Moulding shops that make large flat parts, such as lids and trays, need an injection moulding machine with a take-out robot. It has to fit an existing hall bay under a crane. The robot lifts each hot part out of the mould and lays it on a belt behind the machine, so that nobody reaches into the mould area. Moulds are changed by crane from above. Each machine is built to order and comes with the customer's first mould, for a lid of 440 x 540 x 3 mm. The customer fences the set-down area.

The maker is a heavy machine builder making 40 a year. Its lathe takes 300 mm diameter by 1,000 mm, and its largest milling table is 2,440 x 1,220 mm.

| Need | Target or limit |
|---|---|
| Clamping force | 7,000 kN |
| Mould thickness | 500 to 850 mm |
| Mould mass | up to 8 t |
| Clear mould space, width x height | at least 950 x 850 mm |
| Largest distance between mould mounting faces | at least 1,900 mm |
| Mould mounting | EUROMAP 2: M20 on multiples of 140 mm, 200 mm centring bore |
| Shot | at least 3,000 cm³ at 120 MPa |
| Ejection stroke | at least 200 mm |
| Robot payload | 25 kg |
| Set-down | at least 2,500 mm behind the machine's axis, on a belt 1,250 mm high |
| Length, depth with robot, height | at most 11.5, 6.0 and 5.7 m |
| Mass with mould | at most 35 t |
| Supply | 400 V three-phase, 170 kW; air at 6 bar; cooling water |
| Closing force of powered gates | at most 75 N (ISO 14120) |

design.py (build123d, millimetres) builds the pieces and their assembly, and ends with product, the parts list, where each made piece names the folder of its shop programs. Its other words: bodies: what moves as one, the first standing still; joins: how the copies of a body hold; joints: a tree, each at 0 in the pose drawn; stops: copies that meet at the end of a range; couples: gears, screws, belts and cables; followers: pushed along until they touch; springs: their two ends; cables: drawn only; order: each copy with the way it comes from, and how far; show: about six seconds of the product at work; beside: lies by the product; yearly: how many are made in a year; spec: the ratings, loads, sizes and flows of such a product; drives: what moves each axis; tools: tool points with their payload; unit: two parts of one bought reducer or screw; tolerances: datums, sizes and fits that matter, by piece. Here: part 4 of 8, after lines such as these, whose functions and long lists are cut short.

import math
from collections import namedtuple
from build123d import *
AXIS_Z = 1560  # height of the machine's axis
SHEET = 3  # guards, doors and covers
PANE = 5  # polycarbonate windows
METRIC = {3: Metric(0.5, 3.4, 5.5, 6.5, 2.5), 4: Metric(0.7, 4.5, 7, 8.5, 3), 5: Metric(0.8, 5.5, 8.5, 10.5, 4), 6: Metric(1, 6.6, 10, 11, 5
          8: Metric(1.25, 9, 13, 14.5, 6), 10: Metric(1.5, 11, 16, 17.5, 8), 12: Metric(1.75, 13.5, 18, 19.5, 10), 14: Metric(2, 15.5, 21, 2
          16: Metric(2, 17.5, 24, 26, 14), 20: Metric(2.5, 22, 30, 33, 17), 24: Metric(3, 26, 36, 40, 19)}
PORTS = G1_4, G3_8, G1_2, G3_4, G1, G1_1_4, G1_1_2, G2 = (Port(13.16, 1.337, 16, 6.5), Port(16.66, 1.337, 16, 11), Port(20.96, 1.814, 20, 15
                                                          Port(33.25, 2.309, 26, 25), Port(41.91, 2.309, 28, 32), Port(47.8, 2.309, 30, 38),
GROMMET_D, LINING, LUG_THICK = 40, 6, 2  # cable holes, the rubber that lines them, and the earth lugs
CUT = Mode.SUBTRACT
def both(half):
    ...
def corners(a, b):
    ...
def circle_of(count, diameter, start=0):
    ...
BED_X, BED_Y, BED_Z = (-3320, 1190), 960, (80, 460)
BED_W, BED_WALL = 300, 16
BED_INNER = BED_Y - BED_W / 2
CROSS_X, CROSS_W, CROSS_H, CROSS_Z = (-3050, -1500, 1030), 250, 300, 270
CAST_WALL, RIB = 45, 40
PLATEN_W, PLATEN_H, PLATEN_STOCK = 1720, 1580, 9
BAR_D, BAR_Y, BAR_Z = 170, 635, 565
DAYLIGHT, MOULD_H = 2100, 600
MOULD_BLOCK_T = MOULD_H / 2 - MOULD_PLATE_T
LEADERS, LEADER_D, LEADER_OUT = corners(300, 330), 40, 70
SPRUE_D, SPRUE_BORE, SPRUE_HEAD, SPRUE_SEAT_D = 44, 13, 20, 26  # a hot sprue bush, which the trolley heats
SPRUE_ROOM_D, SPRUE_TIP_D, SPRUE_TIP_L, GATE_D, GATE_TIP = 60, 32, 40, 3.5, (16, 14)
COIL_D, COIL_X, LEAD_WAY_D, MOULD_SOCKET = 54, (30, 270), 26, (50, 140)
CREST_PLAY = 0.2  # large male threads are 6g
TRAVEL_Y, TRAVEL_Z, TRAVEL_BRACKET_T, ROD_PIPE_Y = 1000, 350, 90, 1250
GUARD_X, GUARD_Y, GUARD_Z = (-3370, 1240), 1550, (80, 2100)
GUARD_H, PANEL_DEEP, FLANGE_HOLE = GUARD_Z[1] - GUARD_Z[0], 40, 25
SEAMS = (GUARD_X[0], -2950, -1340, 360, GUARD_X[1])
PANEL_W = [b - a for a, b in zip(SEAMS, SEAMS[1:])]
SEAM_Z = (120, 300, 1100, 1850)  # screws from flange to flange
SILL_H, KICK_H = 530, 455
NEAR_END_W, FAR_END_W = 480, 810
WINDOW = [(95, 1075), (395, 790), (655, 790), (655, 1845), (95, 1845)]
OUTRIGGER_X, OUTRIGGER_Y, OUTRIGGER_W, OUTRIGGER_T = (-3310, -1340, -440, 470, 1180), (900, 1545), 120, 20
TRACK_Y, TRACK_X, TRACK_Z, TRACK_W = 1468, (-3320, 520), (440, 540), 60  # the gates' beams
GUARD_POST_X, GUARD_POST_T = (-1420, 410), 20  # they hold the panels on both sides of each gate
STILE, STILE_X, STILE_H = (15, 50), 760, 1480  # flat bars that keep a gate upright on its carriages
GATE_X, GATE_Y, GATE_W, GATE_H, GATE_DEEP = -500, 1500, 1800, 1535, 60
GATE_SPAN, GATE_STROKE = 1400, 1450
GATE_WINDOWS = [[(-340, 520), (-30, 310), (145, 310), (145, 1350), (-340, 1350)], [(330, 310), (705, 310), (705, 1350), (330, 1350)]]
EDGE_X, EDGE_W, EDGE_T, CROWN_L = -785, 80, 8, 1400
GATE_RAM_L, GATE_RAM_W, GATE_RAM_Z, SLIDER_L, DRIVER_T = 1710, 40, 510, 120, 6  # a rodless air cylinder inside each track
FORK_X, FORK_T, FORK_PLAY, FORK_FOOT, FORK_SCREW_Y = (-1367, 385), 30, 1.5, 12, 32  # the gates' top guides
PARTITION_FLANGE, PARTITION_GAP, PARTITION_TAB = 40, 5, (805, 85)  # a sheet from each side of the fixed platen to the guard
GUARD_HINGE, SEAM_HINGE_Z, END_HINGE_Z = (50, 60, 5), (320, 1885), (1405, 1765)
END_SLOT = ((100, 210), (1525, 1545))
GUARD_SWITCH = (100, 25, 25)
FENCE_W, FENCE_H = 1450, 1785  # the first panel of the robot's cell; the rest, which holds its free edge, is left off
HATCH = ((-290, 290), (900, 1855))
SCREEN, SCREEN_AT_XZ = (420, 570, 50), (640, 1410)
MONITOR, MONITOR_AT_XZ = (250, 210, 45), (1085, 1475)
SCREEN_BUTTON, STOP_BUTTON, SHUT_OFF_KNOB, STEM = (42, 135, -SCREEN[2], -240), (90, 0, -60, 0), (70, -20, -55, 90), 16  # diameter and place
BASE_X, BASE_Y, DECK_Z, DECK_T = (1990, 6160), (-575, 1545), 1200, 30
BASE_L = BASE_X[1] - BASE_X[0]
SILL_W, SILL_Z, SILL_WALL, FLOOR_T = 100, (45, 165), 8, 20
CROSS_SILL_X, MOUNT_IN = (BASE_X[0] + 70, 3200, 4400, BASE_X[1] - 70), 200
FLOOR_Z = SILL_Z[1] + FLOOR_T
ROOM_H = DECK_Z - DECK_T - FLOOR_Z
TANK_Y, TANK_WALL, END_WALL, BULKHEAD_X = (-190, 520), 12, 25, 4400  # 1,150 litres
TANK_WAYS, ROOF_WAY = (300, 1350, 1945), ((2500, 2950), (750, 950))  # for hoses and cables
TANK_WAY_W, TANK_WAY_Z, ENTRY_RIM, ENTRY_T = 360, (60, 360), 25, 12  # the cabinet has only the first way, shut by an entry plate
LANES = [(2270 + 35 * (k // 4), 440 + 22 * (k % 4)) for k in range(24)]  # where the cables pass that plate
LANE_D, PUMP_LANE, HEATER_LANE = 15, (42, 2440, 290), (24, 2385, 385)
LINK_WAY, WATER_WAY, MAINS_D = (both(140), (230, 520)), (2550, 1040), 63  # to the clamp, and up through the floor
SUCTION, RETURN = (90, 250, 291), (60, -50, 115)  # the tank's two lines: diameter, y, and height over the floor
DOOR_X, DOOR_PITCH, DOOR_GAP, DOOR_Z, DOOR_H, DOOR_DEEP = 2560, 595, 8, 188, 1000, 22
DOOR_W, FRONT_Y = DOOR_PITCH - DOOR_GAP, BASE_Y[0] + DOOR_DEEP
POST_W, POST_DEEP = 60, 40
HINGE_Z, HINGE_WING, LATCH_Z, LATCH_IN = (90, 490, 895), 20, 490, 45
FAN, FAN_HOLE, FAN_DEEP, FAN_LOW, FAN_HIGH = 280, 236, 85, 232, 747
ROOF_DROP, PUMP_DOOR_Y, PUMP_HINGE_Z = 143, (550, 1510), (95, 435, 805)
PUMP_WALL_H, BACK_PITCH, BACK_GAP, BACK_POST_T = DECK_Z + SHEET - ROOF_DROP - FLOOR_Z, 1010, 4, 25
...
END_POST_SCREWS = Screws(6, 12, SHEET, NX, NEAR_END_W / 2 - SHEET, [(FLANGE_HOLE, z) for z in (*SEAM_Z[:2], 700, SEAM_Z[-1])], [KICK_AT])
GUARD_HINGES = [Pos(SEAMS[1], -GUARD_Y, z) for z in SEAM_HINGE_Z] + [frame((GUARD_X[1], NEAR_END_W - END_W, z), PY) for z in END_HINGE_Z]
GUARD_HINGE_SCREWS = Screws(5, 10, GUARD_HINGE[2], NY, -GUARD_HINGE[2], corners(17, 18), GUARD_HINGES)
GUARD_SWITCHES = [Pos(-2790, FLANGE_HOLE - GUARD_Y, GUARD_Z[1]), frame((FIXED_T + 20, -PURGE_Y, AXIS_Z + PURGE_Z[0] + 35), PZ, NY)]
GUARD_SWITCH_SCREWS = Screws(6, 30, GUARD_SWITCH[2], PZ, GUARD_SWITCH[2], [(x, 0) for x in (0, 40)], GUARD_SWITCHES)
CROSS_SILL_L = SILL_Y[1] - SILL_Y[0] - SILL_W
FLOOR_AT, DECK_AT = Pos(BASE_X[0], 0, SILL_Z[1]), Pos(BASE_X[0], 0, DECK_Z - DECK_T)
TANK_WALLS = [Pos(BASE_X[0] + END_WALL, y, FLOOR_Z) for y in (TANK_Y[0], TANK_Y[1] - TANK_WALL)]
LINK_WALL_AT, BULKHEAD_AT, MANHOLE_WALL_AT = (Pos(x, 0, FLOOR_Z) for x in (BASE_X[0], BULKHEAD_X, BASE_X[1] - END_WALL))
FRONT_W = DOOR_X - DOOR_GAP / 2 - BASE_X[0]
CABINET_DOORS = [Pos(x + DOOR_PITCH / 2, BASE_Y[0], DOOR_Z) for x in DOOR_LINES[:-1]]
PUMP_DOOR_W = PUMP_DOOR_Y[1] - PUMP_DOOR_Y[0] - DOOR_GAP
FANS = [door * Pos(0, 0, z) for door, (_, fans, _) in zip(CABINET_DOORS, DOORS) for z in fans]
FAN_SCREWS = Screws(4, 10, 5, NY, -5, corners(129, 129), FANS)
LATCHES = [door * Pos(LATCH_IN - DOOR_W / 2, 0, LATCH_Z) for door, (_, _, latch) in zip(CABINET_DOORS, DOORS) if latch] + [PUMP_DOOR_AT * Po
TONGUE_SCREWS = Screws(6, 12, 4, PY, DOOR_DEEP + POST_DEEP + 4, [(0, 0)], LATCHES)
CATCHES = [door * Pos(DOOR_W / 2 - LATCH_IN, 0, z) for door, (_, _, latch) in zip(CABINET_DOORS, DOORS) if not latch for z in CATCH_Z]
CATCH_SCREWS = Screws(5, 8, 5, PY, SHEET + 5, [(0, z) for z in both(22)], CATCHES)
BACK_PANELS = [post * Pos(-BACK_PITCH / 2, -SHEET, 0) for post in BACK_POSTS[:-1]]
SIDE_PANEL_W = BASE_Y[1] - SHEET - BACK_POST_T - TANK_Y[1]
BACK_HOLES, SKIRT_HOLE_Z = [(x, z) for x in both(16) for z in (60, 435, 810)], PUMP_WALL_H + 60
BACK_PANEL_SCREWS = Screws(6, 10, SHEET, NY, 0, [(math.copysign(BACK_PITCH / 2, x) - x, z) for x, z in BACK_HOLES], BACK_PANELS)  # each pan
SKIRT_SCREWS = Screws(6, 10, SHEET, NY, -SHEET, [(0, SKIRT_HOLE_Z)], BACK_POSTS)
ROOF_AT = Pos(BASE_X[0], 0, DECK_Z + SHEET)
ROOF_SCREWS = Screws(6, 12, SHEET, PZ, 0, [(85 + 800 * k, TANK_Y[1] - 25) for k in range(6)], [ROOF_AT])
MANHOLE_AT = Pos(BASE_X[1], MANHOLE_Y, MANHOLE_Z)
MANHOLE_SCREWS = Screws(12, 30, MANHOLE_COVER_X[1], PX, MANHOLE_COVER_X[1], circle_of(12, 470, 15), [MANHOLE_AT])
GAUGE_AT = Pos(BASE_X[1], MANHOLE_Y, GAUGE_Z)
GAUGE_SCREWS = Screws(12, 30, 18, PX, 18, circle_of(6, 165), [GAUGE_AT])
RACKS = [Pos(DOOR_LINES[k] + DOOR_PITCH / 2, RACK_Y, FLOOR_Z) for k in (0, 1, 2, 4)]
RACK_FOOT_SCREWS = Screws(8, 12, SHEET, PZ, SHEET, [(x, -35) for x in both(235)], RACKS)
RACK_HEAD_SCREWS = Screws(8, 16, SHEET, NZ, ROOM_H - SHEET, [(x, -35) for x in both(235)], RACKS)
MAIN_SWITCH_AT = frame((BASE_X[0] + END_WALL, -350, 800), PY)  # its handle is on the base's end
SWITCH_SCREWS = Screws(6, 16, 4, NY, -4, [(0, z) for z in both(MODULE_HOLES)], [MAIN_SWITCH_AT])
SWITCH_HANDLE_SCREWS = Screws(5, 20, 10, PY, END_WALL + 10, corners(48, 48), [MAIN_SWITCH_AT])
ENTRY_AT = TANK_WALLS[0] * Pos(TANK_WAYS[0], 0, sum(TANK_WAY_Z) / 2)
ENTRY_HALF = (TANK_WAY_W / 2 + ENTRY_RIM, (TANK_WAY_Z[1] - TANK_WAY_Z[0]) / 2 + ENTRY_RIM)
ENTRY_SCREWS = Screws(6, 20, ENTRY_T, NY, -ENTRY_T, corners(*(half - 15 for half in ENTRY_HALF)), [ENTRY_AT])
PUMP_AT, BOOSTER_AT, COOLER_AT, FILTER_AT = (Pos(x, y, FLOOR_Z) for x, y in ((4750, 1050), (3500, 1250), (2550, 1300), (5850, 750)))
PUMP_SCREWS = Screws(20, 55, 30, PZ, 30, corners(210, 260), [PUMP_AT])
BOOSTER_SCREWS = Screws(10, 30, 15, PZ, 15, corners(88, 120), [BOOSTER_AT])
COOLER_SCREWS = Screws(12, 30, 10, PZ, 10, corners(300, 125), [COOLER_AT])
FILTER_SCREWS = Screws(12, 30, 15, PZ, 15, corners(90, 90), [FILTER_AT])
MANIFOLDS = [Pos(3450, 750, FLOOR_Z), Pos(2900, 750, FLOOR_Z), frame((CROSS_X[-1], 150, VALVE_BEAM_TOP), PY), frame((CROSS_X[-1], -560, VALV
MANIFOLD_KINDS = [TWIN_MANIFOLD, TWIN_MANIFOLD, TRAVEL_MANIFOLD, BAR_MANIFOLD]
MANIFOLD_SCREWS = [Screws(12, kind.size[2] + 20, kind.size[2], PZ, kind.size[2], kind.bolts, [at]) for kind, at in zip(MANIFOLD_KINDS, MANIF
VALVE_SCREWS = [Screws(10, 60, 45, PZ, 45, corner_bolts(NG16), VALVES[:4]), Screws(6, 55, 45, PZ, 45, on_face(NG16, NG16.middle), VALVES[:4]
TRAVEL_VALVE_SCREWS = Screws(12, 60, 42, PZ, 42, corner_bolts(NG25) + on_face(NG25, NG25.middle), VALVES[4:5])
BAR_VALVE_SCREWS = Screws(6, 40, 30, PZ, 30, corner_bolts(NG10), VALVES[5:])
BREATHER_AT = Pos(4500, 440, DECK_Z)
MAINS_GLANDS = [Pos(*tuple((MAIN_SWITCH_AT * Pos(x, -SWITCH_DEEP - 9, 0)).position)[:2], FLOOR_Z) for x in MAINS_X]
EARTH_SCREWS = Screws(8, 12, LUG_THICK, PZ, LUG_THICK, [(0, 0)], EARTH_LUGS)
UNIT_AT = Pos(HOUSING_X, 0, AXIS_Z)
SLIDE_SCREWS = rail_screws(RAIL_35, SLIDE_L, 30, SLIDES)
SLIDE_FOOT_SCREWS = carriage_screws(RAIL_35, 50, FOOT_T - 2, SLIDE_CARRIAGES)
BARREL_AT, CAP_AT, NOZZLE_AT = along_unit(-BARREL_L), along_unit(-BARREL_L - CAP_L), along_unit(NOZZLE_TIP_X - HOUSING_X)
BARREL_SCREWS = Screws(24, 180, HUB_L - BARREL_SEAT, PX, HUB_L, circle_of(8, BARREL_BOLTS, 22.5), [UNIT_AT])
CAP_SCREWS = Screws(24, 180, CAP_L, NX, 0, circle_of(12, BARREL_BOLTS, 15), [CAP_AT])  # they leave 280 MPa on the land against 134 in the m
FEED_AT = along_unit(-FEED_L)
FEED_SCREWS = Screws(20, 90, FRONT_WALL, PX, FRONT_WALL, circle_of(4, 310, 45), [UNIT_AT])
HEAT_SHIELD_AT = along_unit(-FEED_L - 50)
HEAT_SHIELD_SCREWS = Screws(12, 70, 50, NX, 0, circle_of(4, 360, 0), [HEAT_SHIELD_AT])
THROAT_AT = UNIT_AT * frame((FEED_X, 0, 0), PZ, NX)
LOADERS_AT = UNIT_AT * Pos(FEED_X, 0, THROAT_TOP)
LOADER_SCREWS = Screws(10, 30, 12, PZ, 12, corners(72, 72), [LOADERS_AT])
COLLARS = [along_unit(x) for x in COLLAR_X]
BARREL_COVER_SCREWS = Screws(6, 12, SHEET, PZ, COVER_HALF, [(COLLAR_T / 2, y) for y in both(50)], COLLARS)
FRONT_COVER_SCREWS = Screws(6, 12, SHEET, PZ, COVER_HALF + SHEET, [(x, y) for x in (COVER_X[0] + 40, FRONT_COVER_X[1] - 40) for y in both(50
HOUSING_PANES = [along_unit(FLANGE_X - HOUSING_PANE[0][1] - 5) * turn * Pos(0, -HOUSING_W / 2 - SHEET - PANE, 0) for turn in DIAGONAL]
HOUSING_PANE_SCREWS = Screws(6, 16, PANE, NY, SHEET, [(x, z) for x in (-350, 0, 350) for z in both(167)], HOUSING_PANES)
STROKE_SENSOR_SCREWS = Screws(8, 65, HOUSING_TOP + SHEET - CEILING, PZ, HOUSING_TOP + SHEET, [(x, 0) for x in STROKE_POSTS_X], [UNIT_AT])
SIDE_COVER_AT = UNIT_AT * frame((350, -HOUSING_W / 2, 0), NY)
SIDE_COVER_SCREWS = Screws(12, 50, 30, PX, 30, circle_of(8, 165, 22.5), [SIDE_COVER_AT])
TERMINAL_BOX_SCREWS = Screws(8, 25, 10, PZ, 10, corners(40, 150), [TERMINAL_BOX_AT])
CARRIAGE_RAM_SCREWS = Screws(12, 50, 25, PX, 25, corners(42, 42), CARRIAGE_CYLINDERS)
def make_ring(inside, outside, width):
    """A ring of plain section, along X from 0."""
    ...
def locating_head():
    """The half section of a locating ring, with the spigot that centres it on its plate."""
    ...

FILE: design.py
def make_leader_pin():
    length, tight, free = MOULD_BLOCK_T + LEADER_OUT, LEADER_D + 0.08, LEADER_D - 0.12
    with BuildPart() as pin:
        turned([(0, 0), (0, tight - 2), (2, tight), (MOULD_BLOCK_T - 6, tight), (MOULD_BLOCK_T - 5, free), (length - 12, free), (length, free - 8), (length, 0)])
    return pin.part


def make_sprue_bush(stock=0):
    """Its head is the mould's locating ring, with a countersink in which the nozzle seats. The melt stays hot up to the pin gate, where the lid breaks off."""
    length, shank, tip = SPRUE_HEAD + MOULD_H / 2, SPRUE_D + 2 * stock, SPRUE_TIP_D - 0.04 + 2 * stock
    relief = [(SPRUE_HEAD + 6, SPRUE_D - 1), (COIL_X[0], SPRUE_D - 1), (COIL_X[0], shank)]
    with BuildPart() as bush:
        turned([(0, SPRUE_SEAT_D), *locating_head(), *relief, (length - SPRUE_TIP_L - 10, shank), (length - SPRUE_TIP_L, tip), (length, tip), (length, 0), (SPRUE_SEAT_D / 2, 0)])
        bore("X", SPRUE_BORE, (0, length))
        bore("X", GATE_TIP[0], (length - GATE_TIP[1] - 6, length))
        drill(SPRUE_AT, SPRUE_SCREWS)
    return bush.part


def make_gate_tip():
    d, length = GATE_TIP
    with BuildPart() as tip:
        turned([(0, GATE_D), (0, d), (length, d), (length, SPRUE_BORE), (1, GATE_D)])
    return tip.part


# ---- Guard: trays that are screwed flange to flange, on outriggers from the bed

def guard_tray(width, height, places):
    """The left flange is tapped, the right one drilled clear; the foot and the top take the screws of any of its places."""
    spots = [(FLANGE_HOLE, z) for z in SEAM_Z if z < height]
    tray(width, height, PANEL_DEEP)
    bore("X", 6, (-width / 2, SHEET - width / 2), spots)
    bore("X", METRIC[6].hole, (width / 2 - SHEET, width / 2), spots)
    for place in places:
        drill(place, PANEL_FOOT_SCREWS, END_FOOT_SCREWS, GUARD_POST_SCREWS)
        tap(place, GUSSET_SCREWS, HOSE_BRACKET_SCREWS, FORK_SCREWS, PARTITION_WALL_SCREWS, GUARD_HINGE_SCREWS, GUARD_SWITCH_SCREWS)


def rounded(points, radius):
    return [(*p[:2], radius) for p in points]


def make_corner_panel():
    with BuildPart() as panel:
        guard_tray(PANEL_W[0], GUARD_H, CORNER_PANELS)
    return panel.part


def make_window_panel():
    with BuildPart() as panel:
        guard_tray(PANEL_W[1], GUARD_H, WINDOW_PANELS)
        prism("Y", rounded(WINDOW, 15), (0, SHEET), CUT)
        tap(WINDOW_PANELS[0], WINDOW_SCREWS)
    return panel.part


def make_sill_panel():
    with BuildPart() as panel:
        guard_tray(PANEL_W[2], SILL_H, SILL_PANELS)
    return panel.part

def make_control_panel():
    with BuildPart() as panel:
        guard_tray(PANEL_W[3], GUARD_H, CONTROL_PANELS[:1])
        drill(CONTROL_PANELS[0], SCREEN_SCREWS, MONITOR_SCREWS)
        bore("Y", 40, (0, SHEET), [(x - sum(SEAMS[3:]) / 2, z - GUARD_Z[0]) for x, z in (SCREEN_AT_XZ, MONITOR_AT_XZ)])  # cables
    return panel.part


def make_rear_panel():
    with BuildPart() as panel:
        guard_tray(PANEL_W[3], GUARD_H, CONTROL_PANELS[1:])
        tap(CONTROL_PANELS[1], FENCE_SCREWS)
    return panel.part


def make_end_panel():
    with BuildPart() as panel:
        guard_tray(END_W, GUARD_H, END_PANELS)
    return panel.part


def make_kick_panel():
    with BuildPart() as panel:
        tray(NEAR_END_W, KICK_H, PANEL_DEEP)
        drill(KICK_AT, END_FOOT_SCREWS, END_POST_SCREWS)
        tap(KICK_AT, KICK_SCREWS)
    return panel.part


def make_near_end_panel():
    with BuildPart() as panel:
        tray(NEAR_END_W, GUARD_H - KICK_H, PANEL_DEEP)
        drill(NEAR_END_AT, KICK_SCREWS, END_POST_SCREWS)
        prism("Y", oblong(*END_SLOT, 8), (0, SHEET), CUT)
        tap(NEAR_END_AT, GUSSET_SCREWS, GUARD_HINGE_SCREWS)
    return panel.part


def make_end_post():
    with BuildPart() as post:
        add(make_post([], GUARD_H))
        tap(END_POST_AT, GUARD_HINGE_SCREWS, END_POST_SCREWS)
    return post.part


def make_guard_hinge():
    w, h, t = GUARD_HINGE
    with BuildPart() as hinge:
        prism("Y", oblong(both(w / 2), both(h / 2), 4), (-t, 0))
        rod("Z", 14, both(h / 2), [(0, -8)])
        drill(GUARD_HINGES[0], GUARD_HINGE_SCREWS)
    return hinge.part


def make_guard_switch():
    length, w, h = GUARD_SWITCH
    with BuildPart() as switch:
        prism("Z", oblong(both(length / 2), both(w / 2), 4), (0, h))
        drill(GUARD_SWITCHES[0], GUARD_SWITCH_SCREWS)
    return switch.part


def make_partition(side):
    """Shuts the way beside the fixed platen, on the far (1) or the near side (-1). It follows the bed, the platen and the travel cylinder's bracket."""
    gap, outer, (tab_y, tab), (low, high) = PARTITION_GAP, GUARD_Y - SHEET, PARTITION_TAB, (GUARD_Z[0] + 10, GUARD_Z[1] - 10)
    edge, bed, foot = PLATEN_W / 2 - 2, BED_Y + BED_W / 2 + gap, AXIS_Z - PLATEN_H / 2
    bracket = [(edge - 20, 118), (880, 118), (1122, 218), (1122, 472), (edge - 20, 472)]
    with BuildPart() as partition:
        folded("Z", [(PARTITION_FLANGE, outer), (0, outer), (0, 705)], (low, high))
        prism("X", [(0, foot), (edge, foot, edge - BAR_Y), (edge, AXIS_Z - tab), (tab_y, AXIS_Z - tab, 10), (tab_y, AXIS_Z + tab, 10), (edge, AXIS_Z + tab), (edge, high), (0, high)], (0, SHEET), CUT)
        block((0, SHEET), (0, bed), (low, BED_Z[1] + gap), CUT)
        prism("X", [(y, AXIS_Z + side * z) for y, z in bracket], (0, SHEET), CUT)
        bore("X", 50, (0, SHEET), [(ROD_PIPE_Y, AXIS_Z + side * TRAVEL_Z)])
        bore("X", GROMMET_D, (0, SHEET), PARTITION_WAYS[side])
        if side < 0:
            mirror(about=Plane.XZ, mode=Mode.REPLACE)
        drill(PARTITION_AT, PARTITION_SCREWS, PARTITION_WALL_SCREWS)
    return partition.part


def make_far_end_panel():
    (x0, x1), (z0, z1) = HATCH
    with BuildPart() as panel:
        tray(FAR_END_W, GUARD_H, PANEL_DEEP)
        prism("Y", oblong((x0 + 40, x1 - 40), (z0 + 40, z1 - 40), 15), (0, SHEET), CUT)
        drill(FAR_END_AT, END_FOOT_SCREWS, STOP_BOX_SCREWS)
        tap(FAR_END_AT, GUSSET_SCREWS, HATCH_SCREWS)
        bore("Y", 20, (0, SHEET), [(-350, 1635)])  # the stop button's cable
    return panel.part


def make_hatch():
    with BuildPart() as hatch:
        prism("Y", oblong(*HATCH, 10), (-SHEET, 0))
        drill(FAR_END_AT, HATCH_SCREWS)
    return hatch.part


def make_fence():
    with BuildPart() as fence:
        tray(FENCE_W, FENCE_H, PANEL_DEEP)
        drill(FENCE_AT, FENCE_SCREWS, FENCE_SHOE_SCREWS)
    return fence.part


def make_fence_shoe():
    with BuildPart() as shoe:
        prism("Z", oblong(both(60), both(40), 10), (0, OUTRIGGER_T))
        bore("Z", 16, (0, OUTRIGGER_T))
        tap(FENCE_SHOE_AT, FENCE_SHOE_SCREWS)
    return shoe.part


def make_gusset():
    with BuildPart() as gusset:
        prism("Z", rounded([(5, 5), (260, 5), (260, 45), (45, 260), (5, 260)], 5), (0, SHEET))
        drill(GUSSETS[0], GUSSET_SCREWS)
    return gusset.part


def make_hose_bracket():
    with BuildPart() as bracket:
        folded("Y", [(0, 350), (0, 0), (45, 0)], both(120))
        bore("X", 45, (0, SHEET), [(y, z) for y in both(55) for z in (170, 270)])
        drill(HOSE_BRACKET_AT, HOSE_BRACKET_SCREWS)
    return bracket.part


def make_outrigger():
    with BuildPart() as outrigger:
        prism("Z", oblong(both(OUTRIGGER_W / 2), OUTRIGGER_Y, 5), (0, OUTRIGGER_T))
        bore("Z", 16, (0, OUTRIGGER_T), [(0, TRACK_Y), (0, INNER_FOOT_Y)])
        bore("Z", 8, (0, OUTRIGGER_T), PANEL_FOOT_SPOTS + [(x, y) for x in both(35) for y in END_FOOT_Y])
    return outrigger.part


def make_gate_track():
    with BuildPart() as track:
        tube("X", TRACK_W, TRACK_Z[1] - TRACK_Z[0], 6, (0, TRACK_X[1] - TRACK_X[0]))
        tap(TRACKS[0], GATE_RAIL_SCREWS, GATE_STOP_SCREWS, GATE_SWITCH_SCREWS)
        for place in TRACKS:
            tap(place, GATE_RAM_SCREWS)
    return track.part


def make_guard_post():
    track, inner, outer, top = TRACK_Y + TRACK_W / 2, GUARD_Y - PANEL_DEEP + 1, GUARD_Y - 3 * SHEET, GUARD_Z[1] - SHEET
    with BuildPart() as post:
        prism("X", [(track, TRACK_Z[0]), (outer, TRACK_Z[0]), (outer, top), (inner, top), (inner, TRACK_Z[1] + 25), (track, TRACK_Z[1])], both(GUARD_POST_T / 2))
        tap(GUARD_POSTS[1], GUARD_POST_SCREWS)
    return post.part


def make_gate_foot():
    with BuildPart() as foot:
        block((-35, STILE_X + STILE[0] - GATE_SPAN / 2), both(STILE[1] / 2), (0, STILE[0]))
        drill(GATE_FEET[1], GATE_CARRIAGE_SCREWS)
    return foot.part


def make_gate_stile():
    with BuildPart() as stile:
        block(both(STILE[0] / 2), (0, STILE[1]), (0, STILE_H))
    return stile.part


def make_pane(pane, at, screws):
    with BuildPart() as glass:
        prism("Y", oblong(*pane, 10), (SHEET, SHEET + PANE))
        drill(at, screws)
    return glass.part


def make_gate():
    with BuildPart() as gate:
        tray(GATE_W, GATE_H, GATE_DEEP)
        for window in GATE_WINDOWS:
            prism("Y", rounded(window, 15), (0, SHEET), CUT)
        drill(GATES[0], GATE_CARRIAGE_SCREWS, GATE_EDGE_SCREWS, GATE_CROWN_SCREWS, DRIVER_SCREWS)
        tap(GATES[0], GATE_PANE_SCREWS)
    return gate.part


def make_gate_edge():
    with BuildPart() as edge:
        prism("Y", oblong(both(EDGE_W / 2), both(735), 10), (-EDGE_T, 0))
        tap(GATE_EDGES[0], GATE_EDGE_SCREWS)
    return edge.part


def make_gate_crown():
    with BuildPart() as crown:
        tube("X", GATE_DEEP, GATE_DEEP, SHEET, (0, CROWN_L))
        tap(GATE_CROWNS[0], GATE_CROWN_SCREWS)
    return crown.part


def make_gate_switch():
    with BuildPart() as switch:
        block((-45, 45), both(15), (0, 12))
        block((-45, -5), both(15), (0, 85))
        drill(GATE_SWITCHES[0], GATE_SWITCH_SCREWS)
    return switch.part


def make_gate_cylinder():
    with BuildPart() as cylinder:
        prism("X", oblong((0, GATE_RAM_W), both(GATE_RAM_W / 2), 3), both(GATE_RAM_L / 2))
        drill(GATE_RAMS[0], GATE_RAM_SCREWS)
    return cylinder.part


def make_gate_slider():
    with BuildPart() as slider:
        block(both(SLIDER_L / 2), (4, GATE_RAM_W - 4), (GATE_RAM_W / 2, SLIDER_TOP))
        tap(GATE_SLIDERS[0], SLIDER_SCREWS)
    return slider.part


def make_gate_driver():
    with BuildPart() as driver:
        prism("Z", oblong(both(40), (15, 100), 5), (-DRIVER_T, 0))
        drill(GATES[0], SLIDER_SCREWS)
        tap(GATES[0], DRIVER_SCREWS)
    return driver.part


def make_gate_fork():
    """Stands on the guard's top and reaches over the gate, so that this can't lean either way."""
    toe, outer, inner, over = GUARD_Y - GATE_Y - 8, FORK_PLAY, -GATE_DEEP - FORK_PLAY, GATE_CROWNS[0].position.Z + GATE_DEEP / 2 + 8 - GUARD_Z[1]
    with BuildPart() as fork:
        prism("X", [(outer, 0), (toe, 0), (toe, FORK_FOOT), (outer + 18, FORK_FOOT, 7), (outer + 18, over + 20, 15), (inner - 18, over + 20, 15), (inner - 18, 0), (inner, 0),
                    (inner, over, 7), (outer, over, 7)], both(FORK_T / 2))
        drill(GATE_FORKS[1], FORK_SCREWS)
    return fork.part


def make_screen_case(size, at, screws, button=None):
    """A flat housing in front of y = 0."""
    w, h, deep = size
    with BuildPart() as case:
        prism("Y", oblong(both(w / 2), both(h / 2), 22), (-deep, 0))
        chamfer(case.faces().sort_by(Axis.Y)[0].edges(), 6)
        tap(at, screws)
        if button:
            stem(button, CUT)
    return case.part


def make_screen_glass(size, low):
    w, h, deep = size
    with BuildPart() as glass:
        prism("Y", oblong(both(w / 2 - 28), (low - h / 2, h / 2 - 28), 4), (-deep - 2, -deep))
    return glass.part


def stem(button, mode=Mode.ADD):
    _, x, y, z = button
    rod("Y", STEM, (y, y + STEM), [(x, z)], mode)


def stem_thread(button, male=False):
    _, x, y, z = button
    return thread(STEM, (x, y, z), (x, y + STEM, z), male)


def make_stop_button(d, x, y, z):
    with BuildPart() as button:
        stem((d, x, y, z))
        rod("Y", 0.55 * d, (y - 0.4 * d, y), [(x, z)])
        rod("Y", d, (y - 0.75 * d, y - 0.4 * d), [(x, z)])
        fillet(button.faces().sort_by(Axis.Y)[0].edges(), 0.2 * d)
    return button.part


def make_stop_box():
    with BuildPart() as box:
        prism("Y", oblong(both(42), both(48), 8), (-60, 0))
        tap(STOP_BOX_AT, STOP_BOX_SCREWS)
        stem(STOP_BUTTON, CUT)
    return box.part


def make_valve_beam():
    """The bed's last cross beam, which carries the clamp's manifolds."""
    with BuildPart() as beam:
        tube("X", CROSS_W, CROSS_H, 12, (0, 2 * BED_INNER))
        tap_through(CROSS_BEAMS[-1], 12, *MANIFOLD_SCREWS, EARTH_SCREWS)
    return beam.part


# ---- Injection base

def make_cross_sill():
    height = SILL_Z[1] - SILL_Z[0]
    with BuildPart() as sill:
        tube("X", SILL_W, height, SILL_WALL, (0, CROSS_SILL_L))
        bore("Z", 20, (-height / 2, 0), [(MOUNT_IN, 0)])
    return sill.part


def make_floor():
    with BuildPart() as floor:
        block((0, BASE_L), (FRONT_Y, BASE_Y[1]), (0, FLOOR_T))
        bore("Z", MAINS_D, (0, FLOOR_T), [(gland.position.X - BASE_X[0], gland.position.Y) for gland in MAINS_GLANDS])
        bore("Z", 100, (0, FLOOR_T), [(WATER_WAY[0] - BASE_X[0], WATER_WAY[1])])
        tap_through(FLOOR_AT, FLOOR_T, RACK_FOOT_SCREWS, PUMP_SCREWS, BOOSTER_SCREWS, COOLER_SCREWS, FILTER_SCREWS, *MANIFOLD_SCREWS, EARTH_SCREWS)
    return floor.part


def make_deck():
    with BuildPart() as deck:
        block((0, BASE_L), (FRONT_Y, TANK_Y[1]), (0, DECK_T))
        bore("Z", 24, (0, DECK_T), [(BREATHER_AT.position.X - BASE_X[0], BREATHER_AT.position.Y)])
        tap(DECK_AT, SLIDE_SCREWS, ROOF_SCREWS, RACK_HEAD_SCREWS)
    return deck.part


def make_tank_wall(ways=TANK_WAYS):
    with BuildPart() as plate:
        block((0, BASE_L - 2 * END_WALL), (0, TANK_WALL), (0, ROOM_H))
        for x in ways:  # cable and hose ways, clear of the tank
            prism("Y", oblong((x - TANK_WAY_W / 2, x + TANK_WAY_W / 2), TANK_WAY_Z, 60), (0, TANK_WALL), CUT)
    return plate.part


def make_cabinet_wall():
    with BuildPart() as plate:
        add(make_tank_wall(TANK_WAYS[:1]))
        tap(TANK_WALLS[0], ENTRY_SCREWS)
    return plate.part


def make_entry_plate():
    """Each cable has a membrane that seals round it."""
    x0, _, z0 = ENTRY_AT.position
    with BuildPart() as plate:
        prism("Y", oblong(*(both(half) for half in ENTRY_HALF), 12), (-ENTRY_T, 0))
        for d, x, z in [(LANE_D, *lane) for lane in LANES] + [PUMP_LANE, HEATER_LANE]:
            bore("Y", d + 1, (-ENTRY_T, 0), [(x - x0, z - z0)])
        drill(ENTRY_AT, ENTRY_SCREWS)
    return plate.part


def make_link_wall():
    with BuildPart() as plate:
        block((0, END_WALL), (FRONT_Y, TANK_Y[1]), (0, ROOM_H))
        prism("X", oblong(*LINK_WAY, 60), (0, END_WALL), CUT)
        bore("X", 22, (0, END_WALL), [(MAIN_SWITCH_AT.position.Y, MAIN_SWITCH_AT.position.Z - FLOOR_Z)])
        tap(LINK_WALL_AT, LINK_SCREWS, SWITCH_SCREWS, SWITCH_HANDLE_SCREWS)
    return plate.part


def make_edge_grommet():
    grown = lambda by: oblong(*((a - by, b + by) for a, b in LINK_WAY), 60 + by)
    with BuildPart() as grommet:
        prism("X", grown(0), (0, END_WALL))
        for lip in ((-3, 0), (END_WALL, END_WALL + 3)):
            prism("X", grown(LINING), lip)
        prism("X", grown(-2 * LINING), (-3, END_WALL + 3), CUT)
    return grommet.part


def make_cable_gland():
    with BuildPart() as gland:
        rod("Z", MAINS_D - CREST_PLAY, (-FLOOR_T, 0))
        add(make_nut(44, 70, 45))
        bore("Z", 44, (-FLOOR_T, 0))
    return gland.part


def make_breather():
    with BuildPart() as breather:
        rod("Z", 24, (-DECK_T, 0))
        rod("Z", 36, (0, 25))
        rod("Z", 56, (25, 90))
        fillet(breather.faces().sort_by(Axis.Z)[-1].edges(), 8)
        bore("Z", 15, (-DECK_T, 60))
    return breather.part


def make_tank_bulkhead():
    with BuildPart() as plate:
        block((0, TANK_WALL), (TANK_Y[0] + TANK_WALL, TANK_Y[1] - TANK_WALL), (0, ROOM_H))
        for d, y, z in (SUCTION, RETURN):
            bore("X", d + 2, (0, TANK_WALL), [(y, z)])
    return plate.part


def make_manhole_wall():
    with BuildPart() as plate:
        block((0, END_WALL), (FRONT_Y + POST_DEEP, TANK_Y[1]), (0, ROOM_H))
        bore("X", MANHOLE_D, (0, END_WALL), [(MANHOLE_Y, MANHOLE_Z - FLOOR_Z)])
        bore("X", 100, (0, END_WALL), [(MANHOLE_Y, GAUGE_Z - FLOOR_Z)])
        tap(MANHOLE_WALL_AT, MANHOLE_SCREWS, GAUGE_SCREWS)
    return plate.part


def make_post(hinges, height=ROOM_H):
    with BuildPart() as post:
        with Locations((0, POST_DEEP / 2, 0)):
            add(make_upright(POST_W, POST_DEEP, 4, height))
        for z in hinges:
            bore("Y", 5, (0, 4), [(0, DOOR_Z - FLOOR_Z + z)])
    return post.part


def make_back_post():
    with BuildPart() as post:
        block(both(POST_W / 2), (0, BACK_POST_T), (0, ROOM_H))
        bore("Y", 6, (0, 15), [*BACK_HOLES, (0, SKIRT_HOLE_Z)])
    return post.part


def make_upright(u, v, wall, height):
    with BuildPart() as section:
        tube("Z", u, v, wall, (0, height))
    return section.part


def make_base_front():
    with BuildPart() as front:
        tray(FRONT_W, DOOR_H, DOOR_DEEP)
    return front.part


def make_lifting_eye():
    with BuildPart() as eye:
        prism("Y", [(-90, 0), (90, 0), (80, 185, 74), (-80, 185, 74)], (0, 25))
        bore("Y", 72, (0, 25), [(0, 108)])
    return eye.part


def make_door(side, fans, latch, width=DOOR_W, height=DOOR_H, hinges=HINGE_Z):
    with BuildPart() as door:
        tray(width, height, DOOR_DEEP)
        bore("Y", 5, (0, SHEET), [(side * ((width + DOOR_GAP) / 2 - HINGE_WING), z) for z in hinges])
        for z in fans:
            prism("Y", oblong(both(FAN_HOLE / 2), (z - FAN_HOLE / 2, z + FAN_HOLE / 2), 6), (0, SHEET), CUT)
            bore("Y", 4, (0, SHEET), [(u, z + v) for u, v in corners(129, 129)])
        if latch:
            bore("Y", 20.5, (0, SHEET), [(LATCH_IN - width / 2, LATCH_Z)])
        else:
            tap(CABINET_DOORS[2], CATCH_SCREWS)
    return door.part


def make_pump_door():
    return make_door(1, [], True, PUMP_DOOR_W, PUMP_WALL_H - 6, PUMP_HINGE_Z)


def make_hinge():
    """A twin 180 degree hinge: the stem goes between two doors to their post."""
    with BuildPart() as hinge:
        prism("Y", oblong(both(HINGE_WING + 7), both(20), 10), (-6, 0))
        block(both(DOOR_GAP / 2 - 0.2), (0, DOOR_DEEP), both(14))
        for z in ((-20, -7), (7, 20)):
            rod("Z", 14, z, [(0, -8)])
        bore("Y", METRIC[5].hole, (-6, DOOR_DEEP), [(x, 0) for x in (-HINGE_WING, 0, HINGE_WING)])
    return hinge.part


def make_latch():
    with BuildPart() as latch:
        rod("Y", 34, (-7, 0))
        rod("Y", 20, (0, DOOR_DEEP + POST_DEEP))
        block(both(4), (-7, -2), both(4), CUT)  # square key
        tap(LATCHES[0], TONGUE_SCREWS)
    return latch.part


def make_tongue():
    with BuildPart() as tongue:
        prism("Y", oblong((-40, 12), both(11), 5), (DOOR_DEEP + POST_DEEP, DOOR_DEEP + POST_DEEP + 4))
        drill(LATCHES[0], TONGUE_SCREWS)
    return tongue.part


def make_catch():
    """Its tongue lies behind the post, and its tail is the grip."""
    behind = DOOR_DEEP + POST_DEEP
    with BuildPart() as catch:
        prism("Y", oblong(both(14), both(30), 5), (SHEET, SHEET + 5))
        rod("Y", 20, (SHEET, behind))
        prism("Y", oblong((-25, 40), both(11), 5), (behind, behind + 4))
        drill(CATCHES[0], CATCH_SCREWS)
    return catch.part


def make_nut(d, flats, height):
    with BuildPart() as nut:
        with BuildSketch():
            RegularPolygon(flats / 2, 6, major_radius=False)
            Circle(d / 2, mode=CUT)
        extrude(amount=height)
    return nut.part


def make_fan_frame():
    with BuildPart() as fan:
        prism("Y", oblong(both(FAN / 2), both(FAN / 2), 6), (-5, 0))
        prism("Y", oblong(both(FAN_HOLE / 2 - 1), both(FAN_HOLE / 2 - 1), 6), (0, 25))
        rod("Y", 215, (25, FAN_DEEP))
        bore("Y", 200, (-5, FAN_DEEP))
        rod("Y", 90, (35, FAN_DEEP))  # the motor on its struts; the impeller is left off
        for x, z in ((both(104), both(5)), (both(5), both(104))):
            block(x, (FAN_DEEP - 8, FAN_DEEP), z)
        drill(FANS[0], FAN_SCREWS)
    return fan.part


def make_fan_louvre():
    with BuildPart() as louvre:
        block(both(116), (-16, -5), both(116))
        with Locations(*((0, -16, 24 * k) for k in range(-4, 5))):
            Box(214, 30, 11, rotation=(35, 0, 0), mode=CUT)
    return louvre.part


def air_slots():
    with Locations(*((x, SHEET / 2, 560 + 45 * k) for x in both(180) for k in range(4))):
        Box(280, SHEET, 10, mode=CUT)


def make_back_panel():
    with BuildPart() as panel:
        prism("Y", oblong(both((BACK_PITCH - BACK_GAP) / 2), (0, PUMP_WALL_H - BACK_GAP), 3), (0, SHEET))
        air_slots()
        drill(BACK_PANELS[0], BACK_PANEL_SCREWS)
    return panel.part


def make_side_panel():
    with BuildPart() as panel:
        tray(SIDE_PANEL_W, PUMP_WALL_H, PANEL_DEEP)
        air_slots()
    return panel.part


def make_roof():
    bend = 2.5 * SHEET
    with BuildPart() as roof:
        folded("X", [(BASE_Y[1], -ROOF_DROP), (BASE_Y[1], 0), (TANK_Y[1] - 50, 0)], (bend, BASE_L - bend))
        folded("Y", [(BASE_L, -ROOF_DROP), (BASE_L, 0), (0, 0), (0, -ROOF_DROP)], (TANK_Y[1] + 5, BASE_Y[1] - bend))
        for x in ((bend, bend + 5), (BASE_L - bend - 5, BASE_L - bend)):  # bend reliefs
            block(x, (TANK_Y[1] - 50, TANK_Y[1] + 5), (-SHEET, 0), CUT)
        prism("Z", oblong(*ROOF_WAY, 60), (-SHEET, 0), CUT)
        drill(ROOF_AT, ROOF_SCREWS, SKIRT_SCREWS)
    return roof.part


def make_manhole_gasket():
    with BuildPart() as gasket:
        add(make_ring(MANHOLE_D, MANHOLE_COVER_D, GASKET_T))
        drill(MANHOLE_AT, MANHOLE_SCREWS)
    return gasket.part


def make_manhole_cover():
    with BuildPart() as cover:
        rod("X", MANHOLE_COVER_D, MANHOLE_COVER_X)
        drill(MANHOLE_AT, MANHOLE_SCREWS)
    return cover.part


def make_oil_gauge():
    with BuildPart() as gauge:
        turned([(-150, 0), (-150, 24), (0, 24), (0, 205), (18, 205), (18, 90), (45, 90, 8), (45, 0)])
        drill(GAUGE_AT, GAUGE_SCREWS)
    return gauge.part


def make_mounting_plate():
    slots = [(column * SLOT_PITCH, z) for column in (-1, 0, 1) for z in RACK_SLOTS]
    with BuildPart() as plate:
        folded("X", [(-55, 0), (0, 0), (0, ROOM_H), (-55, ROOM_H)], both(RACK_W / 2))
        bore("Y", 6, (-SHEET, 0), [(x, z + dz) for x, z in slots for dz in both(MODULE_HOLES)])
        bore("Y", 3, (-SHEET, 0), [(x + u, z + v) for x, z in slots[::2] for u, v in BOARD_HOLES])
        drill(RACKS[0], RACK_FOOT_SCREWS, RACK_HEAD_SCREWS)
    return plate.part


def make_module(width, deep):
    """Cabinet gear in book form, with its terminals along the bottom of its face."""
    with BuildPart() as module:
        block(both(width / 2), (-4, 0), both(MODULE_HOLES + 15))
        block(both(width / 2), (-deep, 0), both(MODULE_HOLES - 20))
        block(both(width / 2 - 10), (-deep - 18, -deep), (-140, -100))
        bore("Y", METRIC[6].hole, (-4, 0), [(0, z) for z in both(MODULE_HOLES)])
    return module.part


def make_switch_handle():
    """Outside the wall, with its shaft to the switch and an eye for a padlock."""
    with BuildPart() as handle:
        rod("Y", 14, (0, END_WALL))
        prism("Y", oblong(both(60), both(60), 10), (END_WALL, END_WALL + 10))
        rod("Y", 70, (END_WALL, END_WALL + 30))
        prism("Y", oblong(both(14), (-35, 140), 10), (END_WALL + 30, END_WALL + 60))
        bore("X", 9, both(14), [(END_WALL + 45, 60)])
        drill(MAIN_SWITCH_AT, SWITCH_HANDLE_SCREWS)
    return handle.part


def make_valve_board():
    with BuildPart() as board:
        prism("Z", oblong(both(BOARD[0] / 2), both(BOARD[1] / 2)), (0, BOARD_T))
        bore("Z", 3.2, (0, BOARD_T), BOARD_HOLES)
    return board.part


def make_standoff():
    with BuildPart() as standoff:
        add(make_nut(3, 5.5, STANDOFF))
        rod("Z", 3, (-6, 3))
    return standoff.part

def make_pump_set(d, foot, at, screws):
    """A foot-mounted motor with its bell housing and piston pump, sized by the motor's diameter."""
    high = 0.56 * d
    with BuildPart() as pump:
        with Locations((0, 0, high)):
            add(pump_body(d))
        block(both(0.5 * d), both(0.6 * d), (0, foot))
        block(both(0.3 * d), both(0.3 * d), (0, high))
        block((-0.2 * d, 0.25 * d), both(0.22 * d), (high, high + 0.7 * d))  # terminal box
        drill(at, screws)
    return pump.part


def pump_body(d):
    with BuildPart() as body:
        turned([(d * x, d * y, *(d * r for r in rest)) for x, y, *rest in
                [(-1.9, 0), (-1.9, 0.55, 0.05), (-1.2, 0.55), (-1.2, 0.65), (-0.8, 1.05), (-0.7, 1.05), (-0.7, 0.9), (0.65, 0.9), (0.65, 1), (1.05, 1, 0.15), (1.05, 0)]])
    return body.part


def make_cooler():
    with BuildPart() as cooler:
        rod("X", 180, both(420), [(0, 130)])
        for s in (-1, 1):
            rod("X", 230, (s * 420, s * 470), [(0, 130)])
            block((s * 270, s * 330), both(145), (0, 10))
            block((s * 295, s * 305), both(80), (0, 130))
        rod("Z", 60, (130, 270), [(x, 0) for x in both(350)])
        drill(COOLER_AT, COOLER_SCREWS)
    return cooler.part


def make_filter():
    with BuildPart() as housing:
        prism("Z", oblong(both(110), both(110), 15), (0, 15))
        rod("Z", 170, (0, 560))
        fillet(housing.faces().sort_by(Axis.Z)[-1].edges(), 40)
        drill(FILTER_AT, FILTER_SCREWS)
    return housing.part


def make_manifold(k):
    """Pressure and tank galleries run along it; each valve's two service ports come out at its sides."""
    kind, at = MANIFOLD_KINDS[k], MANIFOLDS[k]
    (length, width, height), face, ports = kind.size, kind.face, on_face(kind.face, kind.face.ports)
    with BuildPart() as manifold:
        block(both(length / 2), both(width / 2), (0, height))
        for x in kind.stations:
            drilled("Z", face.d, (height, kind.gallery_z + 2), [(x + u, v) for u, v in ports[:2]])
            drilled("Z", face.d, (height, kind.service_z + 2), [(x + u, v) for u, v in ports[2:]])
            for u, v in ports[2:]:
                port("Y", kind.service, (math.copysign(width / 2, v), v + math.copysign(1, v)), [(x + u + kind.offset, kind.service_z)])
            for u, v in on_face(face, face.pins):
                drilled("Z", face.pin_d, (height, height - 8), [(x + u, v)])
        for (size, y), (u, _) in zip(kind.galleries, ports):
            port("X", size, (-length / 2, kind.stations[-1] + u + face.d), [(y, kind.gallery_z)])
        if kind is BAR_MANIFOLD:  # the booster feeds the pressure gallery from its far end
            port("X", kind.galleries[0][0], (length / 2, 0), [(kind.galleries[0][1], kind.gallery_z)], through=True)
        drill(at, MANIFOLD_SCREWS[k])
        tap(at, *VALVE_SCREWS, TRAVEL_VALVE_SCREWS, BAR_VALVE_SCREWS)
    return manifold.part


def solenoid_z(face):
    """The larger valves have a pilot stage on top."""
    return 40 if face is NG10 else face.body[2] + 30


def make_valve(face, at, *bolts):
    width, length, height = face.body
    with BuildPart() as valve:
        block(both(width / 2), both(length / 2), (0, height))
        block(both(26), both(45), (0, solenoid_z(face) + 26))
        rod("Y", 50, both(SOLENOID_Y), [(0, solenoid_z(face))])
        bore("Z", face.d, (0, 12), on_face(face, face.ports))
        drill(at, *bolts, sink=height)
    return valve.part


# ---- Injection unit

def housing_block(stock=PLATEN_STOCK):
    """The outside as cast, parted on its middle plane: body, rear flange, and two pairs of feet with their gussets."""
    with BuildPart() as body:
        drafted("Y", oblong((-stock, FLANGE_X + 20), both(HOUSING_TOP), 0), 0, both(HOUSING_W / 2))
        drafted("Y", oblong((FLANGE_X, HOUSING_L + stock), (FOOT_Z + 20, FLANGE_H / 2 + stock), 0), 0, both(FLANGE_W / 2))
        for x, half in zip(SLIDE_FEET, (125, 96)):
            drafted("Y", oblong((x - half, x + half), (FOOT_Z - stock - 2, FOOT_Z + FOOT_T + 8), 10), 0, both(FOOT_Y))
            drafted("Y", oblong((x - half + 15, x + half - 15), (FOOT_Z + 5, 20 - HOUSING_H / 2)), 0, both(HOUSING_W / 2 - 5))
            add([gusset(x + s * (half - 24)) for s in (-1, 1)])
    return body.part


def gusset(x):
    with BuildPart() as rib:
        drafted("Y", oblong((x - 20, x + 20), (FOOT_Z + 10, -80)), 0, both(FOOT_Y - 8))
        prism("X", [(-FOOT_Y, FOOT_Z), (FOOT_Y, FOOT_Z), (FOOT_Y, FOOT_Z + FOOT_T), (265, -110), (-265, -110), (-FOOT_Y, FOOT_Z + FOOT_T)], (x - 30, x + 30), Mode.INTERSECT)
    return rib.part


def housing_room(stock=0, prints=0):
    y = HOUSING_W / 2 - CAST_WALL
    with BuildPart() as room:
        prism("X", oblong(both(y), both(CEILING), 30), (FRONT_WALL, HOUSING_L - HOUSING_END))
        prism("X", oblong(both(y + 5), (FOOT_Z + CAST_WALL, FLANGE_H / 2 - CAST_WALL), 30), (FLANGE_X + CAST_WALL, HOUSING_L - HOUSING_END))
        prism("X", oblong(both(y), (FOOT_Z + CAST_WALL, 0), 30), (SLIDE_FEET[0] - 70, SLIDE_FEET[0] + 70))
        bore("X", HUB_D, (0, HUB_L))
        half = [(0, 300), (HUB_RIB_L, 300), (HUB_RIB_L, y), (HUB_L, HUB_D / 2)]
        for axis in "YZ":
            prism(axis, half + [(x, -r) for x, r in half[::-1]], both(HUB_RIB / 2), CUT)
        prism("Y", oblong(OPENING_X, both(OPENING_H / 2), 25), both(HOUSING_W / 2 + prints))
        rod("X", SHANK_WAY, (-prints, HUB_L))
        rod("X", BARREL_D - stock, (-prints, BARREL_SEAT - stock / 2))
        rod("X", GLAND_D - stock, (HOUSING_L - HOUSING_END, HOUSING_L + prints))
    return room.part


def housing_blank(stock=0):
    """Both ends, the feet and the flange's top are flat."""
    with BuildPart() as housing:
        add(housing_block())
        block((-stock, HOUSING_L + stock), both(FOOT_Y), (FOOT_Z - stock, FLANGE_H / 2 + stock), Mode.INTERSECT)
        for x, y in FOOT_SEATS:
            block(x, y, (FOOT_Z + FOOT_T - 2 + stock, FOOT_Z + FOOT_T + 15), CUT)
    return housing.part


def make_housing():
    with BuildPart() as housing:
        add(housing_blank())
        add(housing_room(), mode=CUT)
        drill(UNIT_AT, BARREL_SCREWS, FEED_SCREWS, SLIDE_FOOT_SCREWS, STROKE_SENSOR_SCREWS)
        bore("X", TIE_ROD_D, (HOUSING_L - TIE_ROD_IN - 10, HOUSING_L), TIE_RODS_AT)
        bore("Z", 18, (CEILING, HOUSING_TOP), [SENSOR_WAY])
        tap(UNIT_AT, SIDE_COVER_SCREWS, TERMINAL_BOX_SCREWS, CARRIAGE_RAM_SCREWS, EARTH_SCREWS, HOUSING_PANE_SCREWS)
    return housing.part


def make_housing_pane():
    with BuildPart() as glass:
        add(make_pane(HOUSING_PANE, HOUSING_PANES[0], HOUSING_PANE_SCREWS))
        bore("Y", METRIC[STEM].hole, (SHEET, SHEET + PANE), [PANE_KNOB[1::2]])
    return glass.part


def make_cable_tray():
    half, top = CABLE_TRAY_W / 2, HOUSING_TOP + CABLE_TRAY_H
    with BuildPart() as channel:
        folded("X", [(-half, top), (-half, HOUSING_TOP), (half, HOUSING_TOP), (half, top)], CABLE_TRAY_X)
        bore("Y", 28, both(half), [(sum(CABLE_TRAY_X) / 2 + 90 * k, top - 28) for k in range(-3, 4)])
        bore("Z", 28, (HOUSING_TOP, top), [SENSOR_WAY])
        drill(UNIT_AT, STROKE_SENSOR_SCREWS)
    return channel.part


def make_stroke_sensor():
    low, (front, rear) = STROKE_MAGNET_D / 2 + 3, STROKE_POSTS_X
    with BuildPart() as sensor:
        prism("X", oblong(both(18), (low, low + 36), 4), (front - 20, rear + 50))
        rod("Z", 25, (low + 30, CEILING), [(x, 0) for x in STROKE_POSTS_X])
        tap(UNIT_AT, STROKE_SENSOR_SCREWS)
    return sensor.part


def barrel_seats():
    """The ground ends, in the cap's skirt and in the housing."""
    return (0, SKIRT_X[1] - CAP_L + 5), (BARREL_L - 5, BARREL_L + BARREL_SEAT)


def make_barrel():
    with BuildPart() as barrel:
        add(make_ring(SCREW_D, BARREL_D, BARREL_L + BARREL_SEAT))
        for span in barrel_seats():
            turned(oblong(span, (BARREL_D - BARREL_FIT, BARREL_D + 2)), CUT)
        turned(oblong((0, LAND_RELIEF), (LAND_D, BARREL_D + 2)), CUT)
        bore("Z", PORT_BORE, (0, BARREL_D), [(BARREL_L + FEED_X, 0)])
        bore("Z", 12, (BARREL_D / 2 - 35, BARREL_D), [(BARREL_L + x + HEATER_L + 20, 0) for x in HEATER_X])  # thermocouples
        tap(BARREL_AT, BARREL_SCREWS, CAP_SCREWS)
    return barrel.part


def make_end_cap():
    back, rim = SKIRT_X
    with BuildPart() as cap:
        turned([(0, TIP_STUD.d), (0, BARREL_D - 8), (4, BARREL_D), (back, BARREL_D), (back, SKIRT_D), (rim, SKIRT_D), (rim, BARREL_D + 2), (rim - 1, BARREL_D), (CAP_L, BARREL_D),
                (CAP_L, SCREW_D), (CAP_L - 3, SCREW_D), (TIP_STUD.length + 12, TIP_STUD.d)])
        drill(CAP_AT, CAP_SCREWS)
    return cap.part


def stud(size, start):
    """The half section of a threaded stud that ends a piece, with its relief and chamfer."""
    crest, end = size.d - CREST_PLAY * (size.d not in METRIC), start + size.length
    return [(start, size.d - 5), (start + 6, size.d - 5), (start + 6, crest), (end - 2, crest), (end, size.d - 4), (end, 0)]


def stud_thread(size, start):
    return thread(size.d, (start + 6, 0, 0), (start + size.length, 0, 0), True, size.pitch)


def socket_thread(size, beyond=8, start=0):
    return thread(size.d, (start, 0, 0), (start + size.length + beyond, 0, 0), False, size.pitch)


def screw_socket():
    """For the spigot and stud of the length in front."""
    drilled("X", SPIGOT_D, (0, SPIGOT_L + 2))
    bore("X", SCREW_STUD.d, (0, SPIGOT_L + SCREW_STUD.length + 5 * SCREW_STUD.pitch))


def nozzle_blank():
    with BuildPart() as nozzle:
        turned([(0, 0), (0, 2 * NOZZLE_R + 2, NOZZLE_R), (25, 2 * NOZZLE_R + 2), (70, NOZZLE_D), (NOZZLE_L, NOZZLE_D), *stud(TIP_STUD, NOZZLE_L)])
    return nozzle.part


def make_nozzle():
    with BuildPart() as nozzle:
        add(nozzle_blank())
        with BuildSketch(Plane.YZ.offset(NOZZLE_L)):
            Circle(NOZZLE_D)
            RegularPolygon(NOZZLE_FLATS / 2, 6, major_radius=False, mode=CUT)
        extrude(amount=-NOZZLE_HEX_L, mode=CUT)
        bore("X", ORIFICE, (0, 30))
        drilled("X", MELT_WAY, (NOZZLE_L + TIP_STUD.length, 30))
    return nozzle.part


def make_feed_block():
    with BuildPart() as feed:
        add(make_ring(BARREL_D + 0.2, FEED_D, FEED_L))  # slid on with heat paste; the warm barrel takes up the play
        bore("Z", THROAT_D, (0, FEED_D), [(FEED_L + FEED_X, 0)])
        port("X", G3_4, (0, FEED_WATER_X + 15), [FEED_WATER])
        port("Y", G3_8, (FEED_D / 2, FEED_WATER[0]), [(FEED_WATER_X, FEED_WATER[1])], through=True)
        tap(FEED_AT, FEED_SCREWS, HEAT_SHIELD_SCREWS)
    return feed.part


def make_heat_shield():
    with BuildPart() as shield:
        add(make_ring(BARREL_D + 6, FEED_D + 14, 50))
        bore("X", 38, (0, 50), [FEED_WATER])
        drill(HEAT_SHIELD_AT, HEAT_SHIELD_SCREWS)
    return shield.part


def make_feed_throat():
    crest = FEED_D / 2
    with BuildPart() as throat:
        turned([(125, PORT_BORE), (125, THROAT_D - 6), (128, THROAT_D - CREST_PLAY), (crest - 8, THROAT_D - CREST_PLAY), (crest - 8, THROAT_D - 7), (crest, THROAT_D - 7), (crest, 150), (THROAT_TOP - 25, 150),
                (THROAT_TOP - 25, 240), (THROAT_TOP, 240), (THROAT_TOP, PORT_BORE)])
        tap(THROAT_AT, LOADER_SCREWS)
    return throat.part


def make_dosing_unit():
    with BuildPart() as unit:
        prism("Z", oblong(both(90), both(90), 10), (0, 12))
        prism("Z", oblong(both(60), both(60), 8), (0, 150))
        prism("Z", oblong(both(85), both(85), 15), (150, 250))
        prism("Z", [(-20, 40), (60, -20), (SECOND_LOADER[0] + 70, SECOND_LOADER[1] - 10, 30), (SECOND_LOADER[0] + 30, SECOND_LOADER[1] + 75, 30), (SECOND_LOADER[0] - 70, SECOND_LOADER[1] + 30, 30)], (140, 210))
        bore("Z", PORT_BORE, (0, 250))
        drill(LOADERS_AT, LOADER_SCREWS)
    return unit.part


def make_dosing_motor():
    with BuildPart() as motor:
        rod("X", 110, (-255, -130), [(0, 85)])
        fillet(motor.faces().sort_by(Axis.X)[0].edges(), 25)
        block((-130, -60), both(52), (30, 140))
    return motor.part


def upright_body(profile, spot):
    with BuildPart() as body:
        revolve(Plane.XZ * outline([(p[1] / 2, p[0], *p[2:]) for p in profile]), Axis.Z)
    return Pos(*spot, 0) * body.part


def make_main_loader():
    with BuildPart() as loader:
        add(upright_body([(250, 150), (250, 185), (275, 185), (275, 165), (690, 165), (690, 200), (710, 200), (710, 150)], (0, 0)))
    return loader.part


def make_side_loader():
    with BuildPart() as loader:
        add(upright_body([(210, 60), (210, 76), (330, 190), (640, 190), (640, 215), (660, 215), (660, 178), (332, 178)], SECOND_LOADER))
        rod("X", 56, (SECOND_LOADER[0] + 92, SECOND_LOADER[0] + 130), [(SECOND_LOADER[1], 530)])  # conveying inlet
    return loader.part


def make_loader_head():
    with BuildPart() as head:
        add(upright_body([(0, 0), (0, 200), (25, 200), (25, 185), (60, 185), (60, 195), (175, 195, 22), (175, 0)], (0, 0)))
        rod("X", 40, (-165, 0), [(0, 45)])  # vacuum valve
        rod("Z", 50, (-25, 100), [(-170, 0)])
    return head.part


def make_heater(inside, outside, length, at, screws):
    """A slit band, drawn tight by its lugs."""
    with BuildPart() as band:
        add(make_ring(inside, outside, length))
        block((10, length - 10), both(LUG_T + SLIT / 2), (outside / 2 - 4, outside / 2 + 18))
        block((0, length), both(SLIT / 2), (0, outside), CUT)
        drill(at, screws)
        tap(at, screws)
    return band.part


def make_collar():
    inside = COVER_HALF - SHEET
    half = [(60, -COVER_HALF + 10), (100, -215), (inside - 2, -215), (inside - 2, inside - COVER_BEVEL - 12), (inside - COVER_BEVEL - 12, inside)]
    with BuildPart() as collar:
        prism("X", half + [(-y, z) for y, z in half[::-1]], (0, COLLAR_T))
        bore("X", BARREL_D + 0.4, (0, COLLAR_T))
        bore("Z", 12, (-COVER_HALF, 0), [(COLLAR_T / 2, 0)])
        tap(COLLARS[0], BARREL_COVER_SCREWS)
    return collar.part


def make_set_screw():
    with BuildPart() as screw:
        rod("Z", 12, (-30, 0))
        chamfer(screw.edges().sort_by(Axis.Z)[0], 3)
    return screw.part


def cover_section(over, drop):
    """`over` sheets outside the barrel cover, and down to `drop` under the axis."""
    side, knee = COVER_HALF + over * SHEET, COVER_HALF - COVER_BEVEL + over * SHEET * math.tan(math.pi / 8)
    half = [(side, -drop), (side, knee), (knee, side)]
    return half + [(-y, z) for y, z in half[::-1]]


def make_barrel_cover():
    with BuildPart() as cover:
        folded("X", cover_section(0, COVER_HALF), COVER_X, inside=8)
        drill(UNIT_AT, BARREL_COVER_SCREWS)
        tap(UNIT_AT, FRONT_COVER_SCREWS)
    return cover.part


def make_front_cover():
    with BuildPart() as cover:
        folded("X", cover_section(1, FRONT_COVER_DROP), FRONT_COVER_X, inside=9)
        drill(UNIT_AT, FRONT_COVER_SCREWS)
    return cover.part


def make_side_cover():
    with BuildPart() as cover:
        turned([(0, 40), (0, 205), (27, 205), (30, 199), (30, 120), (55, 120), (60, 110), (60, 40)])
        drill(SIDE_COVER_AT, SIDE_COVER_SCREWS)
    return cover.part


def make_screw_tip():
    head, neck = NECK_X - TIP_X, FLIGHTS_X - TIP_X
    with BuildPart() as tip:
        turned([(0, 0), (0, 30), (head - 12, SCREW_D - 16), (head, SCREW_D - 16), (head, NECK_D), (neck, NECK_D), *stud(TIP_STUD, neck)])
        bore("X", 11, (0, head), circle_of(6, 74))  # the melt passes from the ring to the nozzle; they also take the pin spanner
    return tip.part
